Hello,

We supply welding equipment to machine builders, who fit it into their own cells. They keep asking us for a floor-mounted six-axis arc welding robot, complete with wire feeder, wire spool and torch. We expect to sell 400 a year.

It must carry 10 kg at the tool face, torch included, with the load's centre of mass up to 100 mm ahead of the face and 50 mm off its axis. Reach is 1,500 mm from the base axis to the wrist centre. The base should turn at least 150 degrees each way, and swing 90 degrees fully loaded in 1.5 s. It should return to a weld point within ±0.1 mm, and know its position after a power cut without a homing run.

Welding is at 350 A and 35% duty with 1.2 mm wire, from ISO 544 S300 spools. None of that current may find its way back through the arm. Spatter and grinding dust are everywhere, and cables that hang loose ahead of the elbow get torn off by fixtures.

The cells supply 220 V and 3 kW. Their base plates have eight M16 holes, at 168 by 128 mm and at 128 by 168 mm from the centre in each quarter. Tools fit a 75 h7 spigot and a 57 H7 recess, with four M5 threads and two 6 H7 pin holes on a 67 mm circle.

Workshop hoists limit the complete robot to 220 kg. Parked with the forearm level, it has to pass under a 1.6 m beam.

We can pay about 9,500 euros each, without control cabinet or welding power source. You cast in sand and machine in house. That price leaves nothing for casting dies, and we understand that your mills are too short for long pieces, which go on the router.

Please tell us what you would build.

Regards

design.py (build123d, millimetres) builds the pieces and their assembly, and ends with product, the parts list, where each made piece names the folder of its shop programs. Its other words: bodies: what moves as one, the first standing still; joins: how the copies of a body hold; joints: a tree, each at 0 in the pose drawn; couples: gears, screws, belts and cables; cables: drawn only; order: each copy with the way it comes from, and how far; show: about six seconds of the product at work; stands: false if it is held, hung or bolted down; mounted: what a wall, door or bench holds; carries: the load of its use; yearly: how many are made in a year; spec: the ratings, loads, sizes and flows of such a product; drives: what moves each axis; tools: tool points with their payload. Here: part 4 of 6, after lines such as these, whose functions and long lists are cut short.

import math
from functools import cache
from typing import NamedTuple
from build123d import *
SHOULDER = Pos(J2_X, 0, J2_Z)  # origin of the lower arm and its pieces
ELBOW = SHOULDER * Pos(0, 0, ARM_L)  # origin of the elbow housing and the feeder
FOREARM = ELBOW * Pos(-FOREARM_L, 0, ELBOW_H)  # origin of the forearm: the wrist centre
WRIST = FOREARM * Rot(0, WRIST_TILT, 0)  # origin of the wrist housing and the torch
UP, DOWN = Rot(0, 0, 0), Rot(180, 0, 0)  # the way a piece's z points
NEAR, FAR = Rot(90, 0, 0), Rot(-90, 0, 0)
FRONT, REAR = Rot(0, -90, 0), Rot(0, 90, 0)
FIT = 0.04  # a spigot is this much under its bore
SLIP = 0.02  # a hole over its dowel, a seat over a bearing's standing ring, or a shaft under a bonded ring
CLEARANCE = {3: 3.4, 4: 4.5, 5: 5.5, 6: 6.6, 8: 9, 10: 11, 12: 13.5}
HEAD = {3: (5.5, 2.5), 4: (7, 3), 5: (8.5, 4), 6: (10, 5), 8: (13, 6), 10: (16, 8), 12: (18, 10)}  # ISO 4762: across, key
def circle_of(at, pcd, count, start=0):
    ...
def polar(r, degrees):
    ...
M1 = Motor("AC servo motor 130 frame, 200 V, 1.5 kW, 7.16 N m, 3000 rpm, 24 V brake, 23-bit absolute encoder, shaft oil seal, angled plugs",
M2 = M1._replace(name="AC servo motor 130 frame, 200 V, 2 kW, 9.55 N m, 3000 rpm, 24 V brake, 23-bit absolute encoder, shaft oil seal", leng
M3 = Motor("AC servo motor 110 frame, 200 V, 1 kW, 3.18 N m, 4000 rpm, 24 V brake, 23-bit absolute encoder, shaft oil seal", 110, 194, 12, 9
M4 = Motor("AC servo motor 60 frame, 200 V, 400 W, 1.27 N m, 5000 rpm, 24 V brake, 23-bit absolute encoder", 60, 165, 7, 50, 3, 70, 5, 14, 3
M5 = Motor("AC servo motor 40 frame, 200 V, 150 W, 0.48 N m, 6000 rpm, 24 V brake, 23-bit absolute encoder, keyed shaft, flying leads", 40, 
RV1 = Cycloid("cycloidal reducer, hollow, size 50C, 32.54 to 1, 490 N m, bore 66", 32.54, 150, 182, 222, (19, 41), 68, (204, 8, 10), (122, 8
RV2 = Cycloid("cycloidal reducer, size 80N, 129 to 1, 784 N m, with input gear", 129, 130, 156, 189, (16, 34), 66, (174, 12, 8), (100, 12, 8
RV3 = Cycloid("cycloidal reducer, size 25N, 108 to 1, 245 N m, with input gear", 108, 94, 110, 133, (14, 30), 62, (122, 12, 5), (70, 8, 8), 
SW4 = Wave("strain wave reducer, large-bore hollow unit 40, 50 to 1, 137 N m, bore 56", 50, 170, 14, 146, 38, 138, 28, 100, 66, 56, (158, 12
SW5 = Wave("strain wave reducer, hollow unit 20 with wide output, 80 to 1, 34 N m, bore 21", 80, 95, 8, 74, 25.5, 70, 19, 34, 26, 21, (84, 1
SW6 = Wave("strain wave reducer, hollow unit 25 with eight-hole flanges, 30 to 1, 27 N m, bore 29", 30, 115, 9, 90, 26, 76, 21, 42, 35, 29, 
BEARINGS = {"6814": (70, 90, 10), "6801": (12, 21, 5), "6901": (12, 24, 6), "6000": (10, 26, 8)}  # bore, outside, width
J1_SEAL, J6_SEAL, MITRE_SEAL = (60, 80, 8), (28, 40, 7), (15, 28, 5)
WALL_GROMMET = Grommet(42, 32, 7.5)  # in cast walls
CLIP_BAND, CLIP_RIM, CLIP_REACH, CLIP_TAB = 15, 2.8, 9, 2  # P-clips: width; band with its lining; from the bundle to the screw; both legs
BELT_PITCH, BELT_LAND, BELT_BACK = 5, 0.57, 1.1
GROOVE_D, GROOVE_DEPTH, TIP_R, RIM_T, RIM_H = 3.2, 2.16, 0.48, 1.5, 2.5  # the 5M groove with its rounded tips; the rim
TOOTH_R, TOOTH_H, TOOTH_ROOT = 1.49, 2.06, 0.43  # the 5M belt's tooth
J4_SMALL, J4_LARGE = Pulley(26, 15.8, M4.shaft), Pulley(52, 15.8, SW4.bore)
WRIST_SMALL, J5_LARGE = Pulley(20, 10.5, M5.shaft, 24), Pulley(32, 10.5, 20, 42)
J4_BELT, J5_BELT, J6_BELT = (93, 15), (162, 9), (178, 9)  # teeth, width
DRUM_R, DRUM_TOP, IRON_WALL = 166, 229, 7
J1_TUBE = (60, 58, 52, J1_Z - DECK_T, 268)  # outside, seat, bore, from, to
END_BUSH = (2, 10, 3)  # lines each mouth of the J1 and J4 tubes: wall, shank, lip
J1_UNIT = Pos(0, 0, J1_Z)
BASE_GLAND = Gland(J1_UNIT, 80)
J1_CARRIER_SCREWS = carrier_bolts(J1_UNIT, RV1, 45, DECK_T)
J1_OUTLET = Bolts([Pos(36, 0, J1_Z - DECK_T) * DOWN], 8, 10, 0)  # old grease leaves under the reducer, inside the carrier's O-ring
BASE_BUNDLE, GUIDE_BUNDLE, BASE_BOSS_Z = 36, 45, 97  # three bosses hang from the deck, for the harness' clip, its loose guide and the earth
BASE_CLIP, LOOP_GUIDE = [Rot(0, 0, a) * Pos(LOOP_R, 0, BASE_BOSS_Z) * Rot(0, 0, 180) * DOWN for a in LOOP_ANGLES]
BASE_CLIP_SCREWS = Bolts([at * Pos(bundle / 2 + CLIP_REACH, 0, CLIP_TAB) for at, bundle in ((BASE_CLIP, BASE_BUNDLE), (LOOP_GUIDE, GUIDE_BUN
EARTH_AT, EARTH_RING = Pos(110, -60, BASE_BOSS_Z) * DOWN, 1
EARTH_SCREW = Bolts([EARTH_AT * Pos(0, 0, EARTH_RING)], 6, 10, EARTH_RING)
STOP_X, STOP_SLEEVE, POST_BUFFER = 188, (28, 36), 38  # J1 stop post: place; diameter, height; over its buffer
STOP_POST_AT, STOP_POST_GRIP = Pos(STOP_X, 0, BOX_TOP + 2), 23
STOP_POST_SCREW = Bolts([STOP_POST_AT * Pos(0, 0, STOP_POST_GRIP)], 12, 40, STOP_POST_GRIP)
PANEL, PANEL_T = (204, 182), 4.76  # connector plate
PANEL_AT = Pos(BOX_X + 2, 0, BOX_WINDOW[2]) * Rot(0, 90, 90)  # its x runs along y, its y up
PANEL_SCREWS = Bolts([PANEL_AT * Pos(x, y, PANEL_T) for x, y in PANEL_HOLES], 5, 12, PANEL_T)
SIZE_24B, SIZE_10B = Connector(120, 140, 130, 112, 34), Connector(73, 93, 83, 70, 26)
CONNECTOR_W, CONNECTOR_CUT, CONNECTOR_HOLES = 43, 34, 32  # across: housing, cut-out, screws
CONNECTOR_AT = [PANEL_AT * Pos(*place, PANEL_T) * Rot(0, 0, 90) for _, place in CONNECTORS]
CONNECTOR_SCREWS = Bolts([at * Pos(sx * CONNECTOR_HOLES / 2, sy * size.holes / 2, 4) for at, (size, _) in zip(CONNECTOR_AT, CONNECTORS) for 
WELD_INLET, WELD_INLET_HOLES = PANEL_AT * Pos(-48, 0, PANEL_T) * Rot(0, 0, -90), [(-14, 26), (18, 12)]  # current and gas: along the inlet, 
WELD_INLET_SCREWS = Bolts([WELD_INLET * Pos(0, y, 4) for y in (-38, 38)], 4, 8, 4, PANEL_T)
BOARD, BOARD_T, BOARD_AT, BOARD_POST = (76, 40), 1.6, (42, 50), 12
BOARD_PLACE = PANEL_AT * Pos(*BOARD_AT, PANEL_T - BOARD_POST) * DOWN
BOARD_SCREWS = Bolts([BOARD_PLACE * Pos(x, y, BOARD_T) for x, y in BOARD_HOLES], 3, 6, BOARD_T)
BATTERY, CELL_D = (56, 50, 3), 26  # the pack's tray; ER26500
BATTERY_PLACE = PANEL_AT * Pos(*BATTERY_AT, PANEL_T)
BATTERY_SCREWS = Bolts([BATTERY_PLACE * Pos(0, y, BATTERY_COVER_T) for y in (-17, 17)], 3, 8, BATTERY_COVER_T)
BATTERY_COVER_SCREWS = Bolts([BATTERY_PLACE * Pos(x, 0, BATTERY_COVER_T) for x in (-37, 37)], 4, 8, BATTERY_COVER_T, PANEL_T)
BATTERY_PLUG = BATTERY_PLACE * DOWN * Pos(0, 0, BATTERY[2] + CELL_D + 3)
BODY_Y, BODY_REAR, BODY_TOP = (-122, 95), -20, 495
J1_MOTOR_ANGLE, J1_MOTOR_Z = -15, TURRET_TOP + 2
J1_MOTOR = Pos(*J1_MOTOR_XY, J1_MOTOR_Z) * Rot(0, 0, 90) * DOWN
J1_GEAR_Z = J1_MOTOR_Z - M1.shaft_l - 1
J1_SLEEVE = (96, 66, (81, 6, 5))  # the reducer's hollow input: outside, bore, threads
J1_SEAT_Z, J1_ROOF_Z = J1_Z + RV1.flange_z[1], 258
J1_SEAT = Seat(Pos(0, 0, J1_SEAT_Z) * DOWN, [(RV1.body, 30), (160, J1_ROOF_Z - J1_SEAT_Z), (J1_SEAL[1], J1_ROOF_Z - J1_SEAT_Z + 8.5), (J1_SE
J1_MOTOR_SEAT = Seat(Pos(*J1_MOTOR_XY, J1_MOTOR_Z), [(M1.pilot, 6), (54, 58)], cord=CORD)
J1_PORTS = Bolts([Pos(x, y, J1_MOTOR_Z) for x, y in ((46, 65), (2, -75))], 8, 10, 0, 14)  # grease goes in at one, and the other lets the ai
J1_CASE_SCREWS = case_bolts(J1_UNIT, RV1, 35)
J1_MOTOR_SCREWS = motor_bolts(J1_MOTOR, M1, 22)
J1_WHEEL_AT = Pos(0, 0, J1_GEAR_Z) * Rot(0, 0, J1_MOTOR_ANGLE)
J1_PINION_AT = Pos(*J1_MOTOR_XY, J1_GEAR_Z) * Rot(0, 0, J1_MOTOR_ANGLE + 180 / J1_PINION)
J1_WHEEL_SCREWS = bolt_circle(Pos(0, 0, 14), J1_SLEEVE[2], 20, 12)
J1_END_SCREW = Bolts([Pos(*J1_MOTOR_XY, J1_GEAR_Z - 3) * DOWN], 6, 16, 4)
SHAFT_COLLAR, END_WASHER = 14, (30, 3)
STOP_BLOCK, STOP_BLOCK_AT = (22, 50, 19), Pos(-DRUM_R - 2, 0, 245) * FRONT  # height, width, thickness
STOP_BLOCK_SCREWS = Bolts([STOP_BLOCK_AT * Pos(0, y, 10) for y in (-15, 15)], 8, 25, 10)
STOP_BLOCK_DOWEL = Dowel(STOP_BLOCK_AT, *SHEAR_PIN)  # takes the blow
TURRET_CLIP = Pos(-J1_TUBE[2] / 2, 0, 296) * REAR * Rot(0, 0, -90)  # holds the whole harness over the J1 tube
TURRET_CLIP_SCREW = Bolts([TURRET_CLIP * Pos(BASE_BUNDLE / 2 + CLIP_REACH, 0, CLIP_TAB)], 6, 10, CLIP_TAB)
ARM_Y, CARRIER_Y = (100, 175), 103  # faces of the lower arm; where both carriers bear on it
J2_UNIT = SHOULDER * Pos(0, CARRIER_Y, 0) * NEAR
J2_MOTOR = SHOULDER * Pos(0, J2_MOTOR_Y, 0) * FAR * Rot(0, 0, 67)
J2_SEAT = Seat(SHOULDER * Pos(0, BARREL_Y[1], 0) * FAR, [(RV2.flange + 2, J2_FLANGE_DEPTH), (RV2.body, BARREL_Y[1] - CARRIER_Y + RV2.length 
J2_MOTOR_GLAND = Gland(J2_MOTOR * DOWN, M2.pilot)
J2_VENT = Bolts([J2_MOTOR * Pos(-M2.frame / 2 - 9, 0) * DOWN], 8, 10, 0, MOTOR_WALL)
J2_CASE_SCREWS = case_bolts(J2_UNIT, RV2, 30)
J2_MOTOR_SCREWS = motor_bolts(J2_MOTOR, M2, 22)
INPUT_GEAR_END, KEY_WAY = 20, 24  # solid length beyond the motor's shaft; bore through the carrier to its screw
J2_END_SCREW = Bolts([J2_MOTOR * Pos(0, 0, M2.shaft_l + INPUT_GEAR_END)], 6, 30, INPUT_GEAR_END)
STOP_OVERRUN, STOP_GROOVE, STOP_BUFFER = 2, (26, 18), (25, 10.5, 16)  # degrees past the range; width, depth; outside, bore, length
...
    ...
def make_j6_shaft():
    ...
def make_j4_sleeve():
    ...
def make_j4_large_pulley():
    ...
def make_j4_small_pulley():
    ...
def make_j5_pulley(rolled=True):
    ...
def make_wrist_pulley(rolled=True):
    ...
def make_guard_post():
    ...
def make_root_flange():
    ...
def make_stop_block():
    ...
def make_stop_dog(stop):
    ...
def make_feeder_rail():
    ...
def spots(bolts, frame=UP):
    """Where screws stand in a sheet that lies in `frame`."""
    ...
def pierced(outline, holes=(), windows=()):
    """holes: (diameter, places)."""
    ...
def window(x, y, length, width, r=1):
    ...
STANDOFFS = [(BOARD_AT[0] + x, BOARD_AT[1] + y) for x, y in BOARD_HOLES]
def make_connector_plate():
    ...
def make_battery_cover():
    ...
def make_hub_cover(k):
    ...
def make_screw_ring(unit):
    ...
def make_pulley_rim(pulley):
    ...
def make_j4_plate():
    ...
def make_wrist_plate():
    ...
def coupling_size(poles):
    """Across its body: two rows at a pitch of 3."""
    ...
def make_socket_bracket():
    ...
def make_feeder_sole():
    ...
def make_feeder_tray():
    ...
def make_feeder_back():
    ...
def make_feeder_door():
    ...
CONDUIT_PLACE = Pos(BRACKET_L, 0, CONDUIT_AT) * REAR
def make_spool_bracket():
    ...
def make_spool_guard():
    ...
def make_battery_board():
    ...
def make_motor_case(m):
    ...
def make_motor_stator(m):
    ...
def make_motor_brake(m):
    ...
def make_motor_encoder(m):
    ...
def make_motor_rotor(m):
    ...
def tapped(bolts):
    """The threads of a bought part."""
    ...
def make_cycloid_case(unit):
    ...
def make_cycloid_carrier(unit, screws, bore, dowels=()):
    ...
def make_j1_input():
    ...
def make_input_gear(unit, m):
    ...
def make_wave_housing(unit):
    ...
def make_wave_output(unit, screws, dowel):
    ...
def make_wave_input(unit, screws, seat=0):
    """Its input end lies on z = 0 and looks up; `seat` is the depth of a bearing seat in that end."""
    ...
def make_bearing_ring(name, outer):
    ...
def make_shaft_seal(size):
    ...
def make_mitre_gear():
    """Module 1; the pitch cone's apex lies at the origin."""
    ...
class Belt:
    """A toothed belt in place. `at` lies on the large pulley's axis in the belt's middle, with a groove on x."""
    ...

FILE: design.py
def make_belt(belt):
    toe, cheek = TOOTH_R + TOOTH_ROOT, TOOTH_ROOT * (1 - math.sqrt(0.5))
    root = [(TOOTH_R, TOOTH_ROOT), (TOOTH_R + cheek, cheek), (toe, 0)]
    tooth = [[(-u, h) for u, h in root[::-1]], [(-TOOTH_R, TOOTH_ROOT), (0, TOOTH_H), root[0]], root]
    inside = joined([tuple(Vector(belt.point(belt.first + k * BELT_PITCH + u, 0.03 - BELT_LAND - h)) for u, h in arc) for k in range(belt.teeth) for arc in tooth])
    return along_z(pierced(wrapped([(0, 0, belt.r1 + BELT_BACK), (belt.centres, 0, belt.r2 + BELT_BACK)]), windows=[inside]), -belt.width / 2, belt.width / 2)


# ---------------------------------------------------------------- bought: fasteners and fittings
@cache
def make_screw(size, length, button=False):
    """ISO 4762, or ISO 7380 with a button head."""
    (d, key), h = HEAD[size], size
    head = [(d / 2, 0), (d / 2, 0.9 * h), (d / 2 - 0.1 * h, h), (0, h)]
    if button:
        d, h, key = 1.9 * size, 0.55 * size, 0.62 * size
        head = [(d / 2, 0), (d / 2, 0.15 * h), (0.42 * d, 0.55 * h), (0.22 * d, h), (0, h)]
    with BuildPart() as screw:
        add(turned([(0, -length), (0.39 * size, -length), (size / 2, 0.11 * size - length), (size / 2, 0), *head]))
        with BuildSketch(Plane.XY.offset(h)):
            RegularPolygon(key / 2, 6, major_radius=False)
        extrude(amount=-0.55 * h, mode=Mode.SUBTRACT)
    return screw.part


def make_set_screw(size, length):
    with BuildPart() as screw:
        add(rod(size, -length, 0))
        with BuildSketch():
            RegularPolygon(size / 4, 6, major_radius=False)
        extrude(amount=-size / 2, mode=Mode.SUBTRACT)
    return screw.part


def make_clinch_nut():
    return turned(stepped((CLINCH_HOLE, -0.9, 0), (6.3, 0, 1.5)) + stepped((3, -0.9, 1.5))[::-1])


def make_dowel(d, length):
    return turned([(0, 0), *ring_section(d, 0, length)[0], (0, length)])


def make_key(key):
    with BuildPart() as bar:
        with BuildSketch():
            SlotOverall(key.length, key.width)
        extrude(amount=key.width)
    return bar.part


def make_eye_bolt():
    """DIN 580 M8."""
    with BuildPart() as eye:
        add(turned([(0, -13), (4, -13), (4, 0), (10, 0), (10, 3), (6, 7), (0, 7)]))
        with Locations(Pos(0, 0, 19) * NEAR):
            Torus(14, 4)
    return eye.part


def make_core_plug():
    return turned([(0, 2), (PLUG_HEAD / 2 - 1, 2), (PLUG_HEAD / 2, 1), (PLUG_HEAD / 2, 0), (PLUG_HOLE / 2 - 0.1, 0), (PLUG_HOLE / 2 - 0.1, -6.2), (PLUG_HOLE / 2 + 0.5, -6.2), (PLUG_HOLE / 2 - 0.5, -10), (PLUG_HOLE / 2 - 1.5, -10), (PLUG_HOLE / 2 - 1.5, 0), (0, 0)])


def make_key_hole_plug():
    r, wall = KEY_HOLE / 2 - 0.1, KEY_WALL + 0.2
    return turned([(0, 0), (r - 1, 0), (r - 1, -wall - 2), (r - 0.3, -wall - 2), (r + 0.4, -wall), (r, -wall), (r, 0), (r + 1, 0), (r, 1), (0, 1)])


def make_grommet(size):
    hole, bore, wall = size
    return turned(stepped((hole + 4, -2, 0), (hole, 0, wall), (hole + 4, wall, wall + 2)) + stepped((bore, -2, wall + 2))[::-1])


def make_tube_bush():
    r, bore, wall = TUBE_BUSH.hole / 2 - 0.05, TUBE_BUSH.bore / 2, TUBE_BUSH.wall + 0.2
    return turned([(bore, -wall - 3), (r - 0.5, -wall - 3), (r + 0.5, -wall), (r, -wall), (r, 0), (r + 2, 0), (r + 2, 1.5), (bore, 1.5)])


def make_end_bush(tube):
    """Its lip lies on z = 0, and is rounded into the bore."""
    (wall, shank, lip), outer, r = END_BUSH, tube[1] / 2, tube[2] / 2
    return flowing([(r - wall, -shank), (r, -shank), (r, 0), (outer, 0), (outer, lip, 0.5), (r - wall, lip, min(4, outer - r + wall - 0.6))])


def make_port_edging():
    x, y, length, width = FEEDER_PORT
    rim = lambda grown: window(x, y, length + 2 * grown, width + 2 * grown, 15 + grown)
    low, high = FEEDER_Z - SOLE_T, FEEDER_Z + FEEDER_T
    with BuildPart() as edging:
        add([along_z(rim(3), low - 1, low), along_z(rim(0), low, high), along_z(rim(3), high, high + 1)])
        add(along_z(rim(-1), low - 2, high + 2), mode=Mode.SUBTRACT)
    return edging.part


def make_o_ring(gland):
    return Solid.make_torus((gland.bore + gland.cord) / 2, gland.cord / 2)


def clip_centre(at, bundle):
    return at * Pos(0, 0, bundle / 2 + CLIP_RIM)


def make_p_clip(bundle):
    """The bundle runs along y."""
    screw, loop = bundle / 2 + CLIP_REACH, clip_centre(UP, bundle) * FAR
    with BuildPart() as clip:
        add(along_z(panel((-1, screw + CLIP_BAND / 2), (-CLIP_BAND / 2, CLIP_BAND / 2), 1), 0, CLIP_TAB))
        add(loop * sleeve(bundle + 2 * CLIP_RIM - 0.2, bundle, -CLIP_BAND / 2, CLIP_BAND / 2))
        with Locations((screw, 0, CLIP_TAB)):
            Hole(3.2, CLIP_TAB)
    return clip.part


def make_ring_terminal():
    with BuildPart() as terminal:
        add([rod(12, 0, EARTH_RING), block((0, 14), (-2.4, 2.4), (0, EARTH_RING)), Pos(0, 0, 2.8) * REAR * rod(6.7, 13, 26.5)])
        Hole(3.2, 2)
    return terminal.part


def make_door_catch():
    length, depth, height = CATCH
    with BuildPart() as catch:
        add([along_z(panel((-length / 2, length / 2), (CATCH_PROUD, depth), 3), 0, CATCH_EAR), block((-CATCH_BLOCK / 2, CATCH_BLOCK / 2), (CATCH_PROUD, depth), (0, height))])
        add([block((2 - CATCH_BLOCK / 2, CATCH_BLOCK / 2 - 2), (0, 2), (z, z + 1.5)) for z in (3, height - 4.5)])  # poles
        add([along_z(window(x, y, 3.5, 6, 1.7), -1, CATCH_EAR + 1) for x, y in spots(CATCH_SCREWS, CATCH_AT)], mode=Mode.SUBTRACT)
    return catch.part


def latch_pegs(size, play):
    return [Pos(0, way * (size.hood / 2 - 9), 33) * REAR * rod(3 + play, -22.1 - 10 * play, 22.1 + 10 * play) for way in (-1, 1)]


def make_harness_socket(size):
    """Bulkhead housing with its insert and two latches."""
    with BuildPart() as socket:
        add([along_z(window(0, 0, CONNECTOR_W, size.flange, 4), 0, 4), along_z(window(0, 0, CONNECTOR_W, size.hood, 5), 4, 24), along_z(window(0, 0, CONNECTOR_CUT - 1, size.cut - 1), -18, 0)])
        add([along_x(wrapped([(way * (size.hood / 2 - 14), 14, 6), (way * (size.hood / 2 - 9), 34, 4)]), x - 0.6, x + 0.6) for x in (-22, 22) for way in (-1, 1)])
        add(latch_pegs(size, 0.1), mode=Mode.SUBTRACT)
        with Locations(Plane.XY.offset(4)), GridLocations(CONNECTOR_HOLES, size.holes, 2, 2):
            Hole(CLEARANCE[4] / 2, 4)
    return socket.part


def make_harness_plug(size):
    with BuildPart() as plug:
        add(softened(along_z(window(0, 0, CONNECTOR_W - 0.4, size.hood, 6), 24, 46), Axis.Z, -1, 5))
        add([rod(size.gland, 46, 54), *latch_pegs(size, 0)])
    return plug.part


def make_weld_inlet():
    with BuildPart() as inlet:
        add(along_z(window(0, 0, 36, 88, 8), 0, 4))
        for y, d in WELD_INLET_HOLES:
            add([Pos(0, y) * rod(d - 1, -20, 0), Pos(0, y) * rod(d + 2, 4, d)])
        add(WELD_INLET_SCREWS.moved(WELD_INLET.inverse()).clearances(), mode=Mode.SUBTRACT)
    return inlet.part


def make_battery_pack():
    length, width, tray = BATTERY
    with BuildPart() as pack:
        add([along_z(window(0, 0, length, width, 2), -tray, 0), block((-4, 4), (-width / 2, width / 2), (-tray - CELL_D / 2, 0))])
        add([Pos(x, 0, 1 - tray - CELL_D / 2) * FAR * rod(CELL_D, -width / 2, width / 2) for x in (-14, 14)])
        add(BATTERY_PLACE.inverse() * BATTERY_PLUG * block((-3, 3), (-4, 4), (-CELL_D, 0)))  # keyed socket with its plug
        add(tapped(BATTERY_SCREWS.moved(BATTERY_PLACE.inverse())), mode=Mode.SUBTRACT)
    return pack.part


def make_junction(cap):
    """The screws pass through the lower half and draw the cap down on the leads."""
    middle, screws = JUNCTION[2] / 2, JUNCTION_SCREWS.moved(JUNCTION_AT.inverse())
    with BuildPart() as half:
        add(along_z(window(0, 0, *JUNCTION[:2], 3), *((middle, JUNCTION[2]) if cap else (0, middle))))
        add([Pos(0, 0, middle) * FAR * rod(JUNCTION_BORE, -JUNCTION[1], JUNCTION[1])] + (tapped(screws) if cap else screws.clearances()), mode=Mode.SUBTRACT)
    return half.part


def make_coupling(poles):
    """A socket that snaps into the bracket, with its motor's plug latched in it."""
    (w, length), (foot, mouth, top), t = coupling_size(poles), COUPLING_Z, SOCKET_BRACKET_T
    with BuildPart() as coupling:
        add([along_z(window(0, 0, w, length, 0.4), foot, 0), along_z(window(0, 0, w + 2, length + 2, 0.4), 0, 1.2), along_z(window(0, 0, w, length, 0.4), 1.2, mouth)])
        add([along_x(sheet_of([(s * (length / 2 - 0.5), -t), (s * (length / 2 + 0.6), -t), (s * (length / 2 - 0.5), -7)]), -1.5, 1.5) for s in (-1, 1)])  # barbs
        add([along_z(window(0, 0, w - 0.6, length - 0.6, 0.4), mouth, top), block((-1.5, 1.5), (0, length / 2 + 1.5), (mouth - 2, top - 2))])  # plug and latch
    return coupling.part


# ---------------------------------------------------------------- bought: welding equipment
WIRE_H, ROLL_R = WIRE_Z - FEEDER_Z - FEEDER_T, 20
ROLL_AT = Pos(0, 0, WIRE_H - ROLL_R - 0.3) * NEAR


def make_feed_drive():
    with BuildPart() as drive:
        add([along_z(panel((-55, 55), (-34, 44), 6), 0, DRIVE_SCREWS.through), along_y(panel((-62, 62), (3, 140), 8), 10, 22)])
        add(ROLL_AT * turned([(0, -82), (30, -82), (34, -78), (34, -44), (38, -44), (38, -22), (0, -22)]))  # gear motor
        add([Pos(0, 0, WIRE_H + ROLL_R + 0.3) * FAR * rod(2 * ROLL_R, -6, 6), Pos(0, 0, WIRE_H + ROLL_R + 0.3) * FAR * rod(12, -12, 10)])  # pressure roll
        add([along_y(wrapped([(-46, 112, 9), (0, 96, 12), (46, 112, 6)]), -14, -8), Pos(-46, 0, 112) * FAR * rod(10, -10, 10)])  # its arm
        add([Pos(46, -3) * rod(16, 112, 160), block((36, 56), (-8, 10), (WIRE_H - 10, 114))])  # spring and its knob
        add([Pos(0, 0, WIRE_H) * REAR * rod(10, 21, 70), Pos(0, 0, WIRE_H) * REAR * rod(8, -50, -21)])  # wire guides
        add([Pos(0, 0, WIRE_H) * REAR * rod(30, -90, -50), block((-60, -50), (0, 12), (WIRE_H - 10, WIRE_H + 10))])  # torch socket
        add([Pos(0, 0, WIRE_H) * REAR * rod(2, -91, 71), ROLL_AT * rod(12.1, -60, 0)] + DRIVE_SCREWS.moved(DRIVE_AT.inverse()).threads(), mode=Mode.SUBTRACT)
    return drive.part


def make_feed_roll():
    groove = [(ROLL_R, -0.6), (ROLL_R - 0.6, 0), (ROLL_R, 0.6)]
    return turned([(0, -59), (6, -59), (6, -9.9), (12, -9.9), (12, -6), (ROLL_R, -6), *groove, (ROLL_R, 6), (9, 6), (9, 14), (0, 14)])


def make_gas_valve():
    with BuildPart() as valve:
        add([along_z(window(0, 0, 44, 20, 3), 0, 3), block((-10, 10), (-10, 10), (3, 24)), rod(22, 24, 52), Pos(0, 0, 15) * FAR * rod(10, 0, 18), Pos(0, 0, 15) * REAR * rod(10, 0, 12)])
        add(VALVE_SCREWS.moved(VALVE_AT.inverse())._replace(grip=3).clearances(), mode=Mode.SUBTRACT)
    return valve.part


def make_hinge_leaf(moving):
    """The fixed leaf has the two outer knuckles and the pin."""
    way, half, mid = -1 if moving else 1, HINGE_L / 2, 19
    pin = Pos(0, 0, HINGE_KNUCKLE / 2) * REAR
    with BuildPart() as leaf:
        add(along_z(panel((-half, half), sorted((way * 6.5, way * HINGE_LEAF)), 2), 0, 4))
        for x0, x1 in [(-mid, mid)] if moving else [(-half + 6, -mid - 0.2), (mid + 0.2, half - 6)]:
            add([pin * rod(HINGE_KNUCKLE - 1, x0, x1), block((x0, x1), sorted((way * 1.5, way * 8)), (0.6, 4))])
        add(pin * rod(4 + 0.1 * moving, 6 - half, half - 6), mode=Mode.SUBTRACT if moving else Mode.ADD)
        add([Pos(x * HINGE_HOLES[0], way * HINGE_HOLES[1]) * rod(CLEARANCE[3], -1, 5) for x in (-1, 1)], mode=Mode.SUBTRACT)
    return leaf.part


def make_door_pull():
    w, h = LATCH_CUT
    with BuildPart() as pull:
        add([along_z(window(0, 0, w + 4, h + 4, 2), 0, 1.5), along_z(window(0, 0, w - 0.2, h - 0.2, 1.2), -PULL_DEPTH, 0)])
        add([along_y(sheet_of([(s * (w / 2 - 0.5), -FEEDER_T), (s * (w / 2 + 0.5), -FEEDER_T), (s * (w / 2 - 0.5), -7)]), -6, 6) for s in (-1, 1)])  # barbs
        add([along_z(window(0, 0, w - 3, h - 3), 1.5 - PULL_DEPTH, -1), along_z(window(0, -PULL_LIP / 2, w - 3, h - 3 - PULL_LIP), -2, 2)], mode=Mode.SUBTRACT)
    return pull.part


def make_spool():
    barrel, hub = 76, SPOOL_BORE / 2 + 4
    with BuildPart() as spool:
        add(turned([(barrel - 5, 0), (SPOOL_R, 0), (SPOOL_R, 5), (barrel + 14, 5), (barrel + 14, SPOOL_W - 5), (SPOOL_R, SPOOL_W - 5), (SPOOL_R, SPOOL_W), (barrel - 5, SPOOL_W)]))
        add(sleeve(2 * hub, SPOOL_BORE, 0, SPOOL_W))
        with BuildSketch(Plane.XY.offset(4)), PolarLocations((barrel + hub) / 2 - 2.5, 6):
            Rectangle(barrel - hub - 2, 4)
        extrude(amount=SPOOL_W - 12)
        with BuildSketch(Plane.XY.offset(SPOOL_W)):
            with PolarLocations(110, 20):
                Rectangle(42, 3)
            Circle(85)
            Circle(82, mode=Mode.SUBTRACT)
        extrude(amount=-2.5, mode=Mode.SUBTRACT)
    return spool.part


def make_spool_spindle():
    with BuildPart() as spindle:
        add(turned([(0, -4), *stepped((44, -4, -2.1), (20, -2.1, 80), (30, 80, 86)), (0, 86)]))  # the drag brake presses under its head
        add(tapped(SPINDLE_SCREW.moved(Pos(0, 0, -BRACKET_T - 4))), mode=Mode.SUBTRACT)
    return spindle.part


def make_spool_hub():
    return turned(stepped((70, -2, 0), (SPOOL_BORE - 0.3, 0, HUB_THREAD[1]), HUB_THREAD) + stepped((20.1, -2, 80), (40, 80, HUB_THREAD[2]))[::-1])


def make_spool_nut():
    r, depth = HUB_THREAD[0] / 2, SPOOL_NUT_L
    return turned([(r, 0), (r + 10, 0), (r + 10, depth), (r + 7, depth + 3), (0, depth + 3), (0, depth), (r, depth)])


def make_conduit_fitting():
    """All of insulating plastic; the wire runs in over a trumpet, well clear of the nut and the sheet."""
    end = -CONDUIT_THREAD_L
    with BuildPart() as fitting:
        with BuildSketch():
            RegularPolygon(8, 6, major_radius=False)
        extrude(amount=6)
        add(rod(CONDUIT_THREAD, end, 12))
        add(flowing([(0, end - 1), (4.5, end - 1), (4.5, end), (1.5, end + 4, 9), (1.5, 13), (0, 13)]), mode=Mode.SUBTRACT)
    return fitting.part

def make_thin_nut():
    """ISO 4035 M12."""
    with BuildPart() as nut:
        with BuildSketch():
            RegularPolygon(9, 6, major_radius=False)
        extrude(amount=6)
        Hole(CONDUIT_THREAD / 2)
    return nut.part


TORCH_TAIL, NECK_PLUG, TIP_THREAD = 20, 24, (8, 20, 30)
NECK_COLLAR = (22, NECK_START - 6, NECK_START - 3)  # the neck nut's lip draws it onto the body: diameter, from, to
TORCH_NUTS = [(56, 36, 138, 178), (42, 26, 215, NECK_START)]  # outside, thread, from, to
NOZZLE_AT = Pos(NECK_R_BEND, 0, NECK_BEND) * Rot(0, NECK_ANGLE, 0) * Pos(-NECK_R_BEND, 0, NECK_END)


def neck_key():
    return block((NECK_D / 2 - 1, NECK_D / 2 + 2), (-2, 2), (NECK_COLLAR[1] - 8, NECK_COLLAR[1]))


def make_torch_body():
    outside = stepped((16, TORCH_TAIL, 62), (26, 62, 78), (TORCH_D, 78, HOLDER_L), (36, HOLDER_L, 178)) + [(22, 178), (22, 188), (15, 198), (15, 204), (17, 204), (17, 209)] + stepped((26, 209, NECK_COLLAR[1]))
    with BuildPart() as body:
        add(turned(outside + stepped((5, TORCH_TAIL, NECK_START - NECK_PLUG - 0.5), (NECK_D + FIT, NECK_START - NECK_PLUG - 0.5, NECK_COLLAR[1]))[::-1]))
        index, half = INDEX_PIN.at.position, (INDEX_PIN.d + SLIP) / 2
        add([neck_key(), block((index.X - INDEX_PIN.length / 2 - 0.5, TORCH_D), (-half, half), (TORCH_TAIL, index.Z + 3))], mode=Mode.SUBTRACT)
    return body.part


def make_torch_nut(k):
    d, bore, z0, z1 = TORCH_NUTS[k]
    inside = stepped((bore, z0, NECK_COLLAR[2]), (NECK_D + 1, NECK_COLLAR[2], z1)) if k else stepped((bore, z0, z1))
    with BuildPart() as nut:
        add(turned(eased(stepped((d, z0, z1))) + inside[::-1]))
        with BuildSketch(Plane.XY.offset(z0)), PolarLocations(d / 2 + 1, 12):
            Circle(2)
        extrude(amount=z1 - z0, mode=Mode.SUBTRACT)
    return nut.part


def make_torch_neck():
    with BuildPart() as neck:
        add([neck_key(), sleeve(NECK_COLLAR[0], 5, *NECK_COLLAR[1:]), sleeve(NECK_D, 5, NECK_START - NECK_PLUG, NECK_BEND), NOZZLE_AT * sleeve(NECK_D, 5, -NECK_END, TIP_THREAD[2])])
        add(NOZZLE_AT * rod(TIP_THREAD[0], TIP_THREAD[1] - 2, TIP_THREAD[2]), mode=Mode.SUBTRACT)
        revolve(Pos(0, 0, NECK_BEND) * pierced(Face(Wire.make_circle(NECK_D / 2)), [(5, [(0, 0)])]), Axis((NECK_R_BEND, 0, NECK_BEND), (0, 1, 0)), NECK_ANGLE)
    return neck.part


def make_nozzle():
    return turned([(NECK_D / 2, 0), (NOZZLE_D / 2, 0), (NOZZLE_D / 2, NOZZLE_L - 10), (NOZZLE_D / 2 - 1, NOZZLE_L), (NECK_D / 2, NOZZLE_L)])


def make_contact_tip():
    with BuildPart() as tip:
        add(turned([(2.5, TIP_THREAD[1]), *stepped(TIP_THREAD), (5.5, TIP_THREAD[2]), (5.5, 56), (4, 58), (4, 80), (2, NOZZLE_L - 3), (0.65, NOZZLE_L - 3), (0.65, 50), (2.5, 50)]))
        add(Pos(0, 0, 44) * REAR * rod(3, -6, 6), mode=Mode.SUBTRACT)  # gas leaves here
    return tip.part


# ---------------------------------------------------------------- places of the moving parts
J1_ROTOR = J1_PINION_AT * Pos(0, 0, J1_MOTOR_Z - J1_GEAR_Z) * DOWN
J4_PULLEY_AT = J4_SLEEVE_AT * Pos(0, 0, J4_SLEEVE_L - J4_PILOT)
J4_BEARING_AT = J4_PULLEY_AT * Pos(0, 0, -BEARINGS["6814"][2])
J4_DRIVE = Belt(ELBOW * J4_PULLEY_AT * Pos(0, 0, J4_PULLEY_L - J4_LARGE.face / 2), J4_LARGE, ELBOW * J4_MOTOR, J4_SMALL, J4_BELT)
J6_SHAFT_AT = WRIST * Pos(0, LAY_Y, 0) * FAR
J6_PULLEY_AT = J6_SHAFT_AT * Pos(0, 0, J6_SHAFT_PULLEY)
WRIST_DRIVES = [Belt(at * Pos(0, 0, RIM_T + large.face / 2), large, FOREARM * motor, WRIST_SMALL, size) for at, motor, (large, size, _) in zip((FOREARM * J5_PULLEY_AT, J6_PULLEY_AT), WRIST_MOTORS, WRIST_BELTS)]
WRIST_PULLEYS = [belt.small_pulley for belt in WRIST_DRIVES] + [J6_PULLEY_AT]
LAY_TURN = 180 / MITRE_TEETH
LAY_AT = WRIST * Pos(0, LAY_Y, 0) * DOWN * Rot(0, 0, LAY_TURN)
J6_WHEEL_AT = WRIST * Pos(0, 0, J6_GEAR_Z) * Rot(0, 0, (LAY_TURN - 90) % (360 / J6_PINION) * J6_PINION / J6_WHEEL)
MOUNT = WRIST * MOUNT_AT
LAY_BEARING_AT = [LAY_AT * Pos(0, 0, z) for z in LAY_BEARINGS]
LAY_LOCK_AT = LAY_LOCK.places[0] * Pos(0, 0, LAY_SLEEVE[0] / 2 + LAY_LOCK.length - RIB_R)
CONDUIT_ENDS = [(ELBOW * Pos(FEEDER_X[1], 0, WIRE_Z) * REAR, FEEDER_T), (BRACKET_AT * CONDUIT_PLACE, BRACKET_T)]  # place, wall
END_BUSHES = [Pos(0, 0, J1_TUBE[3]) * DOWN, Pos(0, 0, J1_TUBE[4])]
J4_BUSHES = [FOREARM * ROOT_AT * Pos(0, 0, -ROOT_FLANGE - ROOT_HUB[1]) * DOWN, FOREARM * Pos(J4_TUBE[4], 0, 0) * REAR]
SCREW_RING_AT = [SHOULDER * hub * Pos(0, HUB_WEB_Y, 0) * FAR for hub in HUBS]
BUFFERS_AT = [SHOULDER * hub * Pos(0, ARM_Y[0] + STOP_GROOVE[1], 0) * NEAR * Pos(*polar(stop.r, a)) for hub, stop in zip(HUBS, STOPS) for a in stop.ends]
HUB_COVER_AT = [SHOULDER * hub * Pos(0, ARM_Y[1], 0) * FAR for hub in HUBS]
WALL_GROMMETS = [  # the middle of each wall
    Pos(HARNESS_HOLE[0], BODY_Y[1] - (IRON_WALL + 1) / 2, HARNESS_HOLE[1]) * FAR,
    ELBOW * Pos(ELBOW_INLET[0], PEDESTAL_Y[1] - (ALU_WALL + 0.5) / 2, ELBOW_INLET[1]) * FAR,
    FOREARM * Pos(ROOT_X[0] + (FOREARM_WALL + 1) / 2, 0, 0) * FRONT,
]
PORTS = J1_PORTS.places + J2_VENT.places + GREASE_PORTS.moved(SHOULDER).places + J3_VENT.moved(ELBOW).places + J1_OUTLET.places
O_RINGS = {  # the frame of the piece that has the step, and the step
    "J1 carrier ring": (UP, BASE_GLAND),
    "J1 case ring": (UP, J1_SEAT.gland),
    "J1 motor ring": (UP, J1_MOTOR_SEAT.gland),
    "J2 case ring": (UP, J2_SEAT.gland),
    "J2 motor ring": (UP, J2_MOTOR_GLAND),
    "J2 carrier ring": (SHOULDER, ARM_GLANDS[0]),
    "J3 carrier ring": (SHOULDER, ARM_GLANDS[1]),
    "J3 case ring": (ELBOW, J3_SEAT.gland),
    "J3 motor ring": (ELBOW, J3_MOTOR_GLAND),
}


def o_ring(name):
    frame, gland = O_RINGS[name]
    return frame * gland.at * Pos(0, 0, -gland.depth / 2) * make_o_ring(gland)


def rotor_of(belt, m):
    return belt.small_pulley * DOWN * Pos(0, 0, -m.shaft_l)


def rim_at(pulley_at, pulley):
    return pulley_at * Pos(0, 0, RIM_T + pulley.face)


def set_screw_at(pulley_at, pulley, seat):
    """An M4 x 6 whose tip bears at the radius `seat`."""
    return pulley_at * Pos(seat + 6, 0, RIM_T + pulley.face / 2) * REAR


def several(bolts, frames):
    return bolts._replace(places=[frame * place for frame in frames for place in bolts.places])


def together(groups):
    return groups[0]._replace(places=[place for bolts in groups for place in bolts.places])


# All screws and set screws go in with medium threadlocker, and the grease plugs with thread sealant. Those of the reducers and stops are class 12.9.
# The J6 unit's flange and the tool flange are bedded on liquid gasket, which is not drawn
SCREWS = {
    "J1 carrier screw": J1_CARRIER_SCREWS,
    "Base clip screw": BASE_CLIP_SCREWS,
    "Earth screw": EARTH_SCREW,
    "Stop post screw": STOP_POST_SCREW,
    "Panel screw": PANEL_SCREWS,
    "Socket screw": CONNECTOR_SCREWS,
    "Inlet screw": WELD_INLET_SCREWS,
    "Board screw": BOARD_SCREWS,
    "Battery screw": BATTERY_SCREWS,
    "Battery cover screw": BATTERY_COVER_SCREWS,
    "J1 case screw": J1_CASE_SCREWS,
    "J1 wheel screw": J1_WHEEL_SCREWS.moved(J1_WHEEL_AT),
    "J1 motor screw": J1_MOTOR_SCREWS,
    "J1 end screw": J1_END_SCREW,
    "Stop block screw": STOP_BLOCK_SCREWS,
    "Turret clip screw": TURRET_CLIP_SCREW,
    **dict(zip(("J2 case screw", "J2 dog screw"), J2_STOP.screws(J2_CASE_SCREWS))),
    "J2 motor screw": J2_MOTOR_SCREWS,
    "J2 end screw": J2_END_SCREW,
    "Cap screw": CAP_SCREWS,
    "Hood screw": HOOD_SCREWS,
    "Bracket screw": BRACKET_SCREWS,
    "Spindle screw": SPINDLE_SCREW.moved(BRACKET_AT),
    "Post screw": several(POST_SCREW, GUARD_POSTS).moved(BRACKET_AT),
    "Guard screw": several(GUARD_SCREW, GUARD_POSTS).moved(BRACKET_AT),
    "J2 carrier screw": ARM_SCREWS[0].moved(SHOULDER),
    "J3 carrier screw": ARM_SCREWS[1].moved(SHOULDER),
    "Arm clip screw": ARM_CLIP_SCREWS.moved(SHOULDER),
    "Hub cover screw": together(HUB_COVER_SCREWS).moved(SHOULDER),
    **dict(zip(("J3 case screw", "J3 dog screw"), J3_STOP.screws(J3_CASE_SCREWS.moved(ELBOW)))),
    "J3 motor screw": J3_MOTOR_SCREWS.moved(ELBOW),
    "J3 end screw": J3_END_SCREW.moved(ELBOW),
    "Junction screw": JUNCTION_SCREWS.moved(ELBOW),
    "J4 case screw": J4_CASE_SCREWS.moved(ELBOW),
    "J4 sleeve screw": J4_SLEEVE_SCREWS.moved(ELBOW * J4_SLEEVE_AT),
    "J4 pulley screw": J4_PULLEY_SCREWS.moved(ELBOW * J4_PULLEY_AT),
    "J4 plate screw": J4_PLATE_SCREWS.moved(ELBOW),
    "J4 motor screw": J4_MOTOR_SCREWS.moved(ELBOW * J4_MOTOR),
    "Belt cover screw": BELT_COVER_SCREWS.moved(ELBOW),
    "Feeder screw": FEEDER_SCREWS.moved(ELBOW),
    "Feed drive screw": DRIVE_SCREWS.moved(ELBOW),
    "Valve screw": VALVE_SCREWS.moved(ELBOW),
    "Catch screw": CATCH_SCREWS.moved(ELBOW),
    "Hinge screw": HINGE_SCREWS[0].moved(ELBOW),
    "Door screw": HINGE_SCREWS[1].moved(ELBOW),
    "Root screw": ROOT_SCREWS.moved(FOREARM),
    "Root flange screw": ROOT_FLANGE_SCREWS.moved(FOREARM),
    "Wrist clip screw": WRIST_CLIP_SCREW.moved(FOREARM),
    "Socket bracket screw": SOCKET_BRACKET_SCREWS.moved(FOREARM),
    "J5 case screw": J5_CASE_SCREWS.moved(FOREARM),
    "J5 pulley screw": J5_PULLEY_SCREWS.moved(FOREARM * J5_PULLEY_AT),
    "Wrist motor screw": several(WRIST_MOTOR_SCREWS, WRIST_MOTORS).moved(FOREARM),
    "Wrist plate screw": WRIST_PLATE_SCREWS.moved(FOREARM),
    "Forearm cover screw": FOREARM_COVER_SCREWS.moved(FOREARM),
    "Wrist screw": WRIST_SCREWS.moved(WRIST),
    "J6 case screw": J6_CASE_SCREWS.moved(WRIST),
    "J6 wheel screw": J6_WHEEL_SCREWS.moved(J6_WHEEL_AT),
    "Flange screw": FLANGE_SCREWS.moved(WRIST * FLANGE_AT),
    "Torch plate screw": MOUNT_SCREWS.moved(MOUNT),
    "Holder screw": HOLDER_SCREWS.moved(MOUNT),
    "Collar screw": COLLAR_SCREWS.moved(MOUNT),
    "Clamp screw": CLAMP_SCREW.moved(MOUNT),
}
BUTTON_HEADS = ("Guard screw", "Hub cover screw", "Hinge screw", "Door screw")
J1_CARRIER_THREADS = J1_CARRIER_SCREWS.moved(J1_UNIT.inverse())
J2_CARRIER_THREADS, J3_CARRIER_THREADS = [bolts.moved((hub * J3_UNIT).inverse()) for bolts, hub in zip(ARM_SCREWS, HUBS)]
J4_OUTPUT_THREADS = ROOT_SCREWS._replace(places=ROOT_HOLES).moved((ELBOW * J4_UNIT).inverse() * FOREARM)
J5_OUTPUT_THREADS = WRIST_SCREWS._replace(places=circle_of(Pos(0, 0, SW5.output_z + WRIST_SCREWS.grip), *SW5.output_bolts[:2]))
J6_OUTPUT_THREADS = FLANGE_SCREWS.moved(Pos(0, 0, SW6.output_z))
CARRIER_DOWELS = [dowel.moved((hub * J3_UNIT).inverse()) for dowel, hub in zip(ARM_DOWELS, HUBS)]


def screws(name):
    bolts = SCREWS[name]
    return [place * make_screw(bolts.size, bolts.length, name in BUTTON_HEADS) for place in bolts.places]


if __name__ == "__main__":
    wrist_motors = [FOREARM * at for at in WRIST_MOTORS]
    wrist_motor = [make(M5) for make in (make_motor_case, make_motor_stator, make_motor_brake, make_motor_encoder, make_motor_rotor)]
    wrist_pulley, wrist_plate, guard_post, feeder_rail, mitre_gear = make_wrist_pulley(), make_wrist_plate(), make_guard_post(), make_feeder_rail(), make_mitre_gear()
    wrist_pulley_rim = make_pulley_rim(WRIST_SMALL)
    assembly = Compound(children=[
        Pos() * make_base(),  # Base-1
        Pos() * make_turned("j1_tube"),  # J1 cable tube-1
        J1_UNIT * make_cycloid_carrier(RV1, J1_CARRIER_THREADS, J1_SLEEVE[1]),  # J1 reducer carrier-1
        *[at * make_end_bush(J1_TUBE) for at in END_BUSHES],  # End bush
        STOP_POST_AT * make_turned("stop_sleeve"),  # Stop sleeve-1
        STOP_POST_AT * sleeve(POST_BUFFER, STOP_SLEEVE[0] + 0.1, 0, STOP_SLEEVE[1]),  # Post buffer-1
        BASE_CLIP * make_p_clip(BASE_BUNDLE),  # Base clip-1
        LOOP_GUIDE * make_p_clip(GUIDE_BUNDLE),  # Loop guide-1
        EARTH_AT * make_ring_terminal(),  # Earth terminal-1
        PANEL_AT * make_connector_plate(),  # Connector plate-1
        CONNECTOR_AT[0] * make_harness_socket(SIZE_24B),  # Power socket-1
        CONNECTOR_AT[0] * make_harness_plug(SIZE_24B),  # Power plug-1
        CONNECTOR_AT[1] * make_harness_socket(SIZE_10B),  # Harness socket-1
        CONNECTOR_AT[1] * make_harness_plug(SIZE_10B),  # Harness plug-1
        WELD_INLET * make_weld_inlet(),  # Welding inlet-1
        *[PANEL_AT * Pos(x, y, PANEL_T) * DOWN * sleeve(CLINCH_HOLE, 3, 0, BOARD_POST) for x, y in STANDOFFS],  # Standoff
        BOARD_PLACE * make_battery_board(),  # Battery board-1
        BATTERY_PLACE * make_battery_pack(),  # Battery pack-1
        BATTERY_PLACE * make_battery_cover(),  # Battery cover-1
        Pos() * make_turret(),  # Turret-1
        J1_UNIT * make_cycloid_case(RV1),  # J1 reducer case-1
        J1_WHEEL_AT * make_j1_input(),  # J1 reducer input-1
        J1_WHEEL_AT * make_j1_wheel(),  # J1 wheel-1
        Pos(0, 0, J1_ROOF_Z + 0.5 + J1_SEAL[2]) * DOWN * make_shaft_seal(J1_SEAL),  # J1 seal-1
        J1_MOTOR * make_motor_case(M1),  # J1 motor case-1
        J1_MOTOR * make_motor_stator(M1),  # J1 motor stator-1
        J1_MOTOR * make_motor_brake(M1),  # J1 motor brake-1
        J1_MOTOR * make_motor_encoder(M1),  # J1 motor encoder-1
        J1_ROTOR * make_motor_rotor(M1),  # J1 motor rotor-1
        J1_PINION_AT * make_j1_pinion(),  # J1 pinion-1
        J1_PINION_AT * Pos(0, 0, -END_WASHER[1]) * make_turned("end_washer"),  # End washer-1
        STOP_BLOCK_AT * make_stop_block(),  # Stop block-1
        STOP_BLOCK_DOWEL.pin(),  # Stop pin-1
        TURRET_CLIP * make_p_clip(BASE_BUNDLE),  # Turret clip-1

        J2_UNIT * make_cycloid_case(RV2),  # J2 reducer case-1
        J2_UNIT * make_cycloid_carrier(RV2, J2_CARRIER_THREADS, KEY_WAY, CARRIER_DOWELS[:1]),  # J2 reducer carrier-1
        J2_MOTOR * make_input_gear(RV2, M2),  # J2 reducer input gear-1
        J2_MOTOR * make_motor_case(M2),  # J2 motor case-1
        J2_MOTOR * make_motor_stator(M2),  # J2 motor stator-1
        J2_MOTOR * make_motor_brake(M2),  # J2 motor brake-1
        J2_MOTOR * make_motor_encoder(M2),  # J2 motor encoder-1
        J2_MOTOR * make_motor_rotor(M2),  # J2 motor rotor-1
        SHOULDER * J2_STOP.at * make_stop_dog(J2_STOP),  # J2 stop dog-1
        ELBOW * J3_STOP.at * make_stop_dog(J3_STOP),  # J3 stop dog-1
        SHOULDER * make_shoulder_cap(),  # Shoulder cap-1
        Pos() * make_turret_hood(),  # Turret hood-1
        *[at * Rot(0, 0, turn) * make_eye_bolt() for at, turn in zip(EYE_THREADS.places + EAR_THREADS.places, (20, 20, *EYE_ANGLES))],  # Eye bolt
        BRACKET_AT * make_spool_bracket(),  # Spool bracket-1
        SPOOL_AT * make_spool_spindle(),  # Spool spindle-1
        SPOOL_AT * make_spool_hub(),  # Spool hub-1
        SPOOL_AT * make_spool(),  # Wire spool-1
        SPOOL_AT * Pos(0, 0, SPOOL_W) * make_spool_nut(),  # Spool nut-1
        *[BRACKET_AT * at * guard_post for at in GUARD_POSTS],  # Guard post
        BRACKET_AT * make_spool_guard(),  # Spool guard-1
        *[at * make_conduit_fitting() for at, _ in CONDUIT_ENDS],  # Conduit fitting
        *[at * Pos(0, 0, -wall) * DOWN * make_thin_nut() for at, wall in CONDUIT_ENDS],  # Fitting nut
        SHOULDER * make_lower_arm(),  # Lower arm-1
        *[at * sleeve(*STOP_BUFFER[:2], 0, STOP_BUFFER[2]) for at in BUFFERS_AT],  # Stop buffer
        *[dowel.moved(SHOULDER).pin() for dowel in ARM_DOWELS],  # Carrier dowel
        SCREW_RING_AT[0] * make_screw_ring(RV2),  # J2 screw ring-1
        SCREW_RING_AT[1] * make_screw_ring(RV3),  # J3 screw ring-1
        *[at * make_set_screw(GREASE_PORTS.size, GREASE_PORTS.length) for at in PORTS],  # Grease plug
        *[SHOULDER * at * make_p_clip(ARM_BUNDLE) for at in ARM_CLIPS],  # Arm clip
        HUB_COVER_AT[0] * make_hub_cover(0),  # Shoulder hub cover-1
        HUB_COVER_AT[1] * make_hub_cover(1),  # Elbow hub cover-1
        *[at * make_grommet(HUB_GROMMET) for at in HUB_COVER_AT],  # Grommet
        *[at * Pos(0, 0, -WALL_GROMMET.wall / 2) * make_grommet(WALL_GROMMET) for at in WALL_GROMMETS],  # Wall grommet
        *[SHOULDER * seat.at * Pos(0, 0, -seat.steps[0][1]) * make_core_plug() for seat in PLUG_SEATS],  # Core plug
        ELBOW * make_elbow_housing(),  # Elbow housing-1
        ELBOW * J3_UNIT * make_cycloid_case(RV3),  # J3 reducer case-1
        ELBOW * J3_UNIT * make_cycloid_carrier(RV3, J3_CARRIER_THREADS, KEY_WAY, CARRIER_DOWELS[1:]),  # J3 reducer carrier-1
        ELBOW * J3_MOTOR * make_input_gear(RV3, M3),  # J3 reducer input gear-1
        ELBOW * J3_MOTOR * make_motor_case(M3),  # J3 motor case-1
        ELBOW * J3_MOTOR * make_motor_stator(M3),  # J3 motor stator-1
        ELBOW * J3_MOTOR * make_motor_brake(M3),  # J3 motor brake-1
        ELBOW * J3_MOTOR * make_motor_encoder(M3),  # J3 motor encoder-1
        ELBOW * J3_MOTOR * make_motor_rotor(M3),  # J3 motor rotor-1
        ELBOW * JUNCTION_AT * make_junction(False),  # Harness junction-1
        ELBOW * JUNCTION_AT * make_junction(True),  # Junction cap-1
        ELBOW * J4_UNIT * make_wave_housing(SW4),  # J4 reducer housing-1
        ELBOW * J4_UNIT * make_wave_output(SW4, J4_OUTPUT_THREADS, ROOT_DOWEL.moved((ELBOW * J4_UNIT).inverse() * FOREARM)),  # J4 reducer output-1
        ROOT_DOWEL.moved(FOREARM).pin(),  # J4 dowel-1
        ELBOW * J4_SLEEVE_AT * make_wave_input(SW4, J4_SLEEVE_SCREWS),  # J4 reducer input-1
        ELBOW * J4_SLEEVE_AT * make_j4_sleeve(),  # J4 sleeve-1
        ELBOW * J4_BEARING_AT * make_bearing_ring("6814", False),  # J4 bearing inner ring-1
        ELBOW * J4_BEARING_AT * make_bearing_ring("6814", True),  # J4 bearing outer ring-1
        ELBOW * J4_PULLEY_AT * make_j4_large_pulley(),  # J4 large pulley-1
        ELBOW * J4_MOTOR * make_j4_plate(),  # J4 motor plate-1
        ELBOW * J4_MOTOR * make_motor_case(M4),  # J4 motor case-1
        ELBOW * J4_MOTOR * make_motor_stator(M4),  # J4 motor stator-1
        ELBOW * J4_MOTOR * make_motor_brake(M4),  # J4 motor brake-1
        ELBOW * J4_MOTOR * make_motor_encoder(M4),  # J4 motor encoder-1
        rotor_of(J4_DRIVE, M4) * make_motor_rotor(M4),  # J4 motor rotor-1
        J4_DRIVE.small_pulley * make_j4_small_pulley(),  # J4 small pulley-1
        set_screw_at(J4_DRIVE.small_pulley, J4_SMALL, M4.shaft_key.top) * make_set_screw(4, 6),  # J4 set screw-1
        J4_DRIVE.place * make_belt(J4_DRIVE),  # J4 belt-1
        ELBOW * make_belt_cover(),  # Belt cover-1
        ELBOW * BELT_COVER_BORE.at * make_tube_bush(),  # Tube bush-1
        *[ELBOW * Pos(RAIL_X, y, RAIL_Z) * feeder_rail for y in (-RAIL_Y, RAIL_Y)],  # Feeder rail
        ELBOW * Pos(0, 0, FEEDER_Z - SOLE_T) * make_feeder_sole(),  # Feeder sole-1
        ELBOW * make_feeder_tray(),  # Feeder tray-1
        ELBOW * make_feeder_back(),  # Feeder back-1
        ELBOW * make_feeder_door(),  # Feeder door-1
        *[ELBOW * at * Pos(0, 0, -4 - FEEDER_T) * DOWN * make_clinch_nut() for at in HINGE_SCREWS[0].places],  # Back nut
        *[ELBOW * at * Pos(0, 0, -4 - FEEDER_T) * DOWN * make_clinch_nut() for at in HINGE_SCREWS[1].places],  # Door nut
        *[ELBOW * at * make_hinge_leaf(False) for at in HINGE_AT],  # Fixed hinge leaf
        *[ELBOW * at * make_hinge_leaf(True) for at in HINGE_AT],  # Moving hinge leaf
        ELBOW * Pos(LATCH_X, -FEEDER_Y, LATCH_Z) * NEAR * make_door_pull(),  # Door pull-1
        ELBOW * CATCH_AT * make_door_catch(),  # Door catch-1
        ELBOW * Pos(FEEDER_X[0], 0, OUTLET_Z) * REAR * make_grommet(OUTLET_GROMMET),  # Outlet grommet-1
        ELBOW * make_port_edging(),  # Port edging-1
        ELBOW * DRIVE_AT * make_feed_drive(),  # Feed drive-1
        ELBOW * DRIVE_AT * ROLL_AT * make_feed_roll(),  # Feed roll-1
        ELBOW * VALVE_AT * make_gas_valve(),  # Gas valve-1
        FOREARM * make_forearm(),  # Forearm-1
        FOREARM * REAR * make_turned("j4_tube"),  # J4 cable tube-1
        FOREARM * ROOT_AT * make_root_flange(),  # Root flange-1
        ROOT_FLANGE_DOWEL.moved(FOREARM).pin(),  # Root flange dowel-1
        *[at * make_end_bush(J4_TUBE) for at in J4_BUSHES],  # J4 end bush
        FOREARM * WRIST_CLIP * make_p_clip(WRIST_BUNDLE),  # Wrist clip-1
        FOREARM * make_socket_bracket(),  # Socket bracket-1
        *[FOREARM * at * make_coupling(poles) for at, poles in COUPLINGS if poles == COUPLING_POLES[0]],  # Motor coupling
        *[FOREARM * at * make_coupling(poles) for at, poles in COUPLINGS if poles == COUPLING_POLES[1]],  # Encoder coupling
        *[FOREARM * at * make_key_hole_plug() for at in KEY_HOLES],  # Key hole plug
        FOREARM * J5_UNIT * make_wave_housing(SW5),  # J5 reducer housing-1
        WRIST * J5_UNIT * make_wave_output(SW5, J5_OUTPUT_THREADS, WRIST_DOWEL.moved(J5_UNIT.inverse())),  # J5 reducer output-1
        WRIST_DOWEL.moved(WRIST).pin(),  # J5 dowel-1
        FOREARM * J5_PULLEY_AT * make_wave_input(SW5, J5_PULLEY_SCREWS, BEARINGS["6801"][2]),  # J5 reducer input-1
        FOREARM * J5_PULLEY_AT * make_j5_pulley(),  # J5 pulley-1
        rim_at(FOREARM * J5_PULLEY_AT, J5_LARGE) * make_pulley_rim(J5_LARGE),  # J5 pulley rim-1
        *[at * wrist_plate for at in wrist_motors],  # Wrist motor plate
        *[at * wrist_motor[0] for at in wrist_motors],  # Wrist motor case
        *[at * wrist_motor[1] for at in wrist_motors],  # Wrist motor stator
        *[at * wrist_motor[2] for at in wrist_motors],  # Wrist motor brake
        *[at * wrist_motor[3] for at in wrist_motors],  # Wrist motor encoder
        *[rotor_of(belt, M5) * wrist_motor[4] for belt in WRIST_DRIVES],  # Wrist motor rotor
        *[at * wrist_pulley for at in WRIST_PULLEYS],  # Wrist pulley
        *[rim_at(at, WRIST_SMALL) * wrist_pulley_rim for at in WRIST_PULLEYS],  # Wrist pulley rim
        *[set_screw_at(at, WRIST_SMALL, PULLEY_KEY.top) * make_set_screw(4, 6) for at in WRIST_PULLEYS],  # Wrist set screw
        WRIST_DRIVES[0].place * make_belt(WRIST_DRIVES[0]),  # J5 belt-1
        WRIST_DRIVES[1].place * make_belt(WRIST_DRIVES[1]),  # J6 belt-1
        FOREARM * make_forearm_cover(),  # Forearm cover-1
        WRIST * make_wrist_housing(),  # Wrist housing-1
        J6_SHAFT_AT * make_j6_shaft(),  # J6 shaft-1
        J6_SHAFT_AT * PULLEY_KEY.at * make_key(PULLEY_KEY),  # Pulley key-1
        *[at * MITRE_KEY.at * make_key(MITRE_KEY) for at in (J6_SHAFT_AT, LAY_AT)],  # Mitre key
        WRIST * MITRE_SEAL_SEAT.at * Pos(0, 0, -0.5) * DOWN * make_shaft_seal(MITRE_SEAL),  # Mitre seal-1
        *[WRIST * at * DOWN * sleeve(*WRIST_WASHER[:2], 0, WRIST_WASHER[2]) for at in WRIST_SCREWS.places],  # Wrist washer
        J6_SHAFT_AT * Pos(0, 0, MITRE_BACK) * make_bearing_ring("6901", False),  # Mitre bearing inner ring-1
        J6_SHAFT_AT * Pos(0, 0, MITRE_BACK) * make_bearing_ring("6901", True),  # Mitre bearing outer ring-1
        J6_SHAFT_AT * Pos(0, 0, J6_SHAFT_BEARING) * make_bearing_ring("6801", False),  # Pulley bearing inner ring-1
        J6_SHAFT_AT * Pos(0, 0, J6_SHAFT_BEARING) * make_bearing_ring("6801", True),  # Pulley bearing outer ring-1
        *[at * mitre_gear for at in (J6_SHAFT_AT, LAY_AT)],  # Mitre gear
        *[at * Pos(MITRE_KEY.top + 3, 0, MITRE_SCREW_Z) * REAR * make_set_screw(3, 3) for at in (J6_SHAFT_AT, LAY_AT)],  # Mitre set screw
        LAY_AT * make_lay_shaft(),  # Lay shaft-1
        *[at * make_bearing_ring("6000", False) for at in LAY_BEARING_AT],  # Lay bearing inner ring
        *[at * make_bearing_ring("6000", True) for at in LAY_BEARING_AT],  # Lay bearing outer ring
        LAY_BEARING_AT[0] * Pos(0, 0, BEARINGS["6000"][2]) * make_turned("lay_spacer"),  # Lay spacer-1
        LAY_BEARING_AT[0] * Pos(0, 0, BEARINGS["6000"][2]) * make_turned("lay_sleeve"),  # Lay sleeve-1
        WRIST * LAY_LOCK_AT * make_set_screw(LAY_LOCK.size, LAY_LOCK.length),  # Lay set screw-1
        *[WRIST * at * make_set_screw(WRIST_PORTS.size, WRIST_PORTS.length) for at in WRIST_PORTS.places],  # Wrist grease plug
        WRIST * J6_UNIT * make_wave_housing(SW6),  # J6 reducer housing-1
        WRIST * J6_UNIT * make_wave_output(SW6, J6_OUTPUT_THREADS, J6_DOWEL.moved(Pos(0, 0, SW6.output_z))),  # J6 reducer output-1
        J6_DOWEL.moved(WRIST * FLANGE_AT).pin(),  # J6 dowel-1
        J6_WHEEL_AT * make_wave_input(SW6, J6_WHEEL_SCREWS),  # J6 reducer input-1
        J6_WHEEL_AT * make_j6_wheel(),  # J6 wheel-1
        WRIST * J6_SEAL_SEAT.at * Pos(0, 0, -0.5) * DOWN * make_shaft_seal(J6_SEAL),  # J6 seal-1
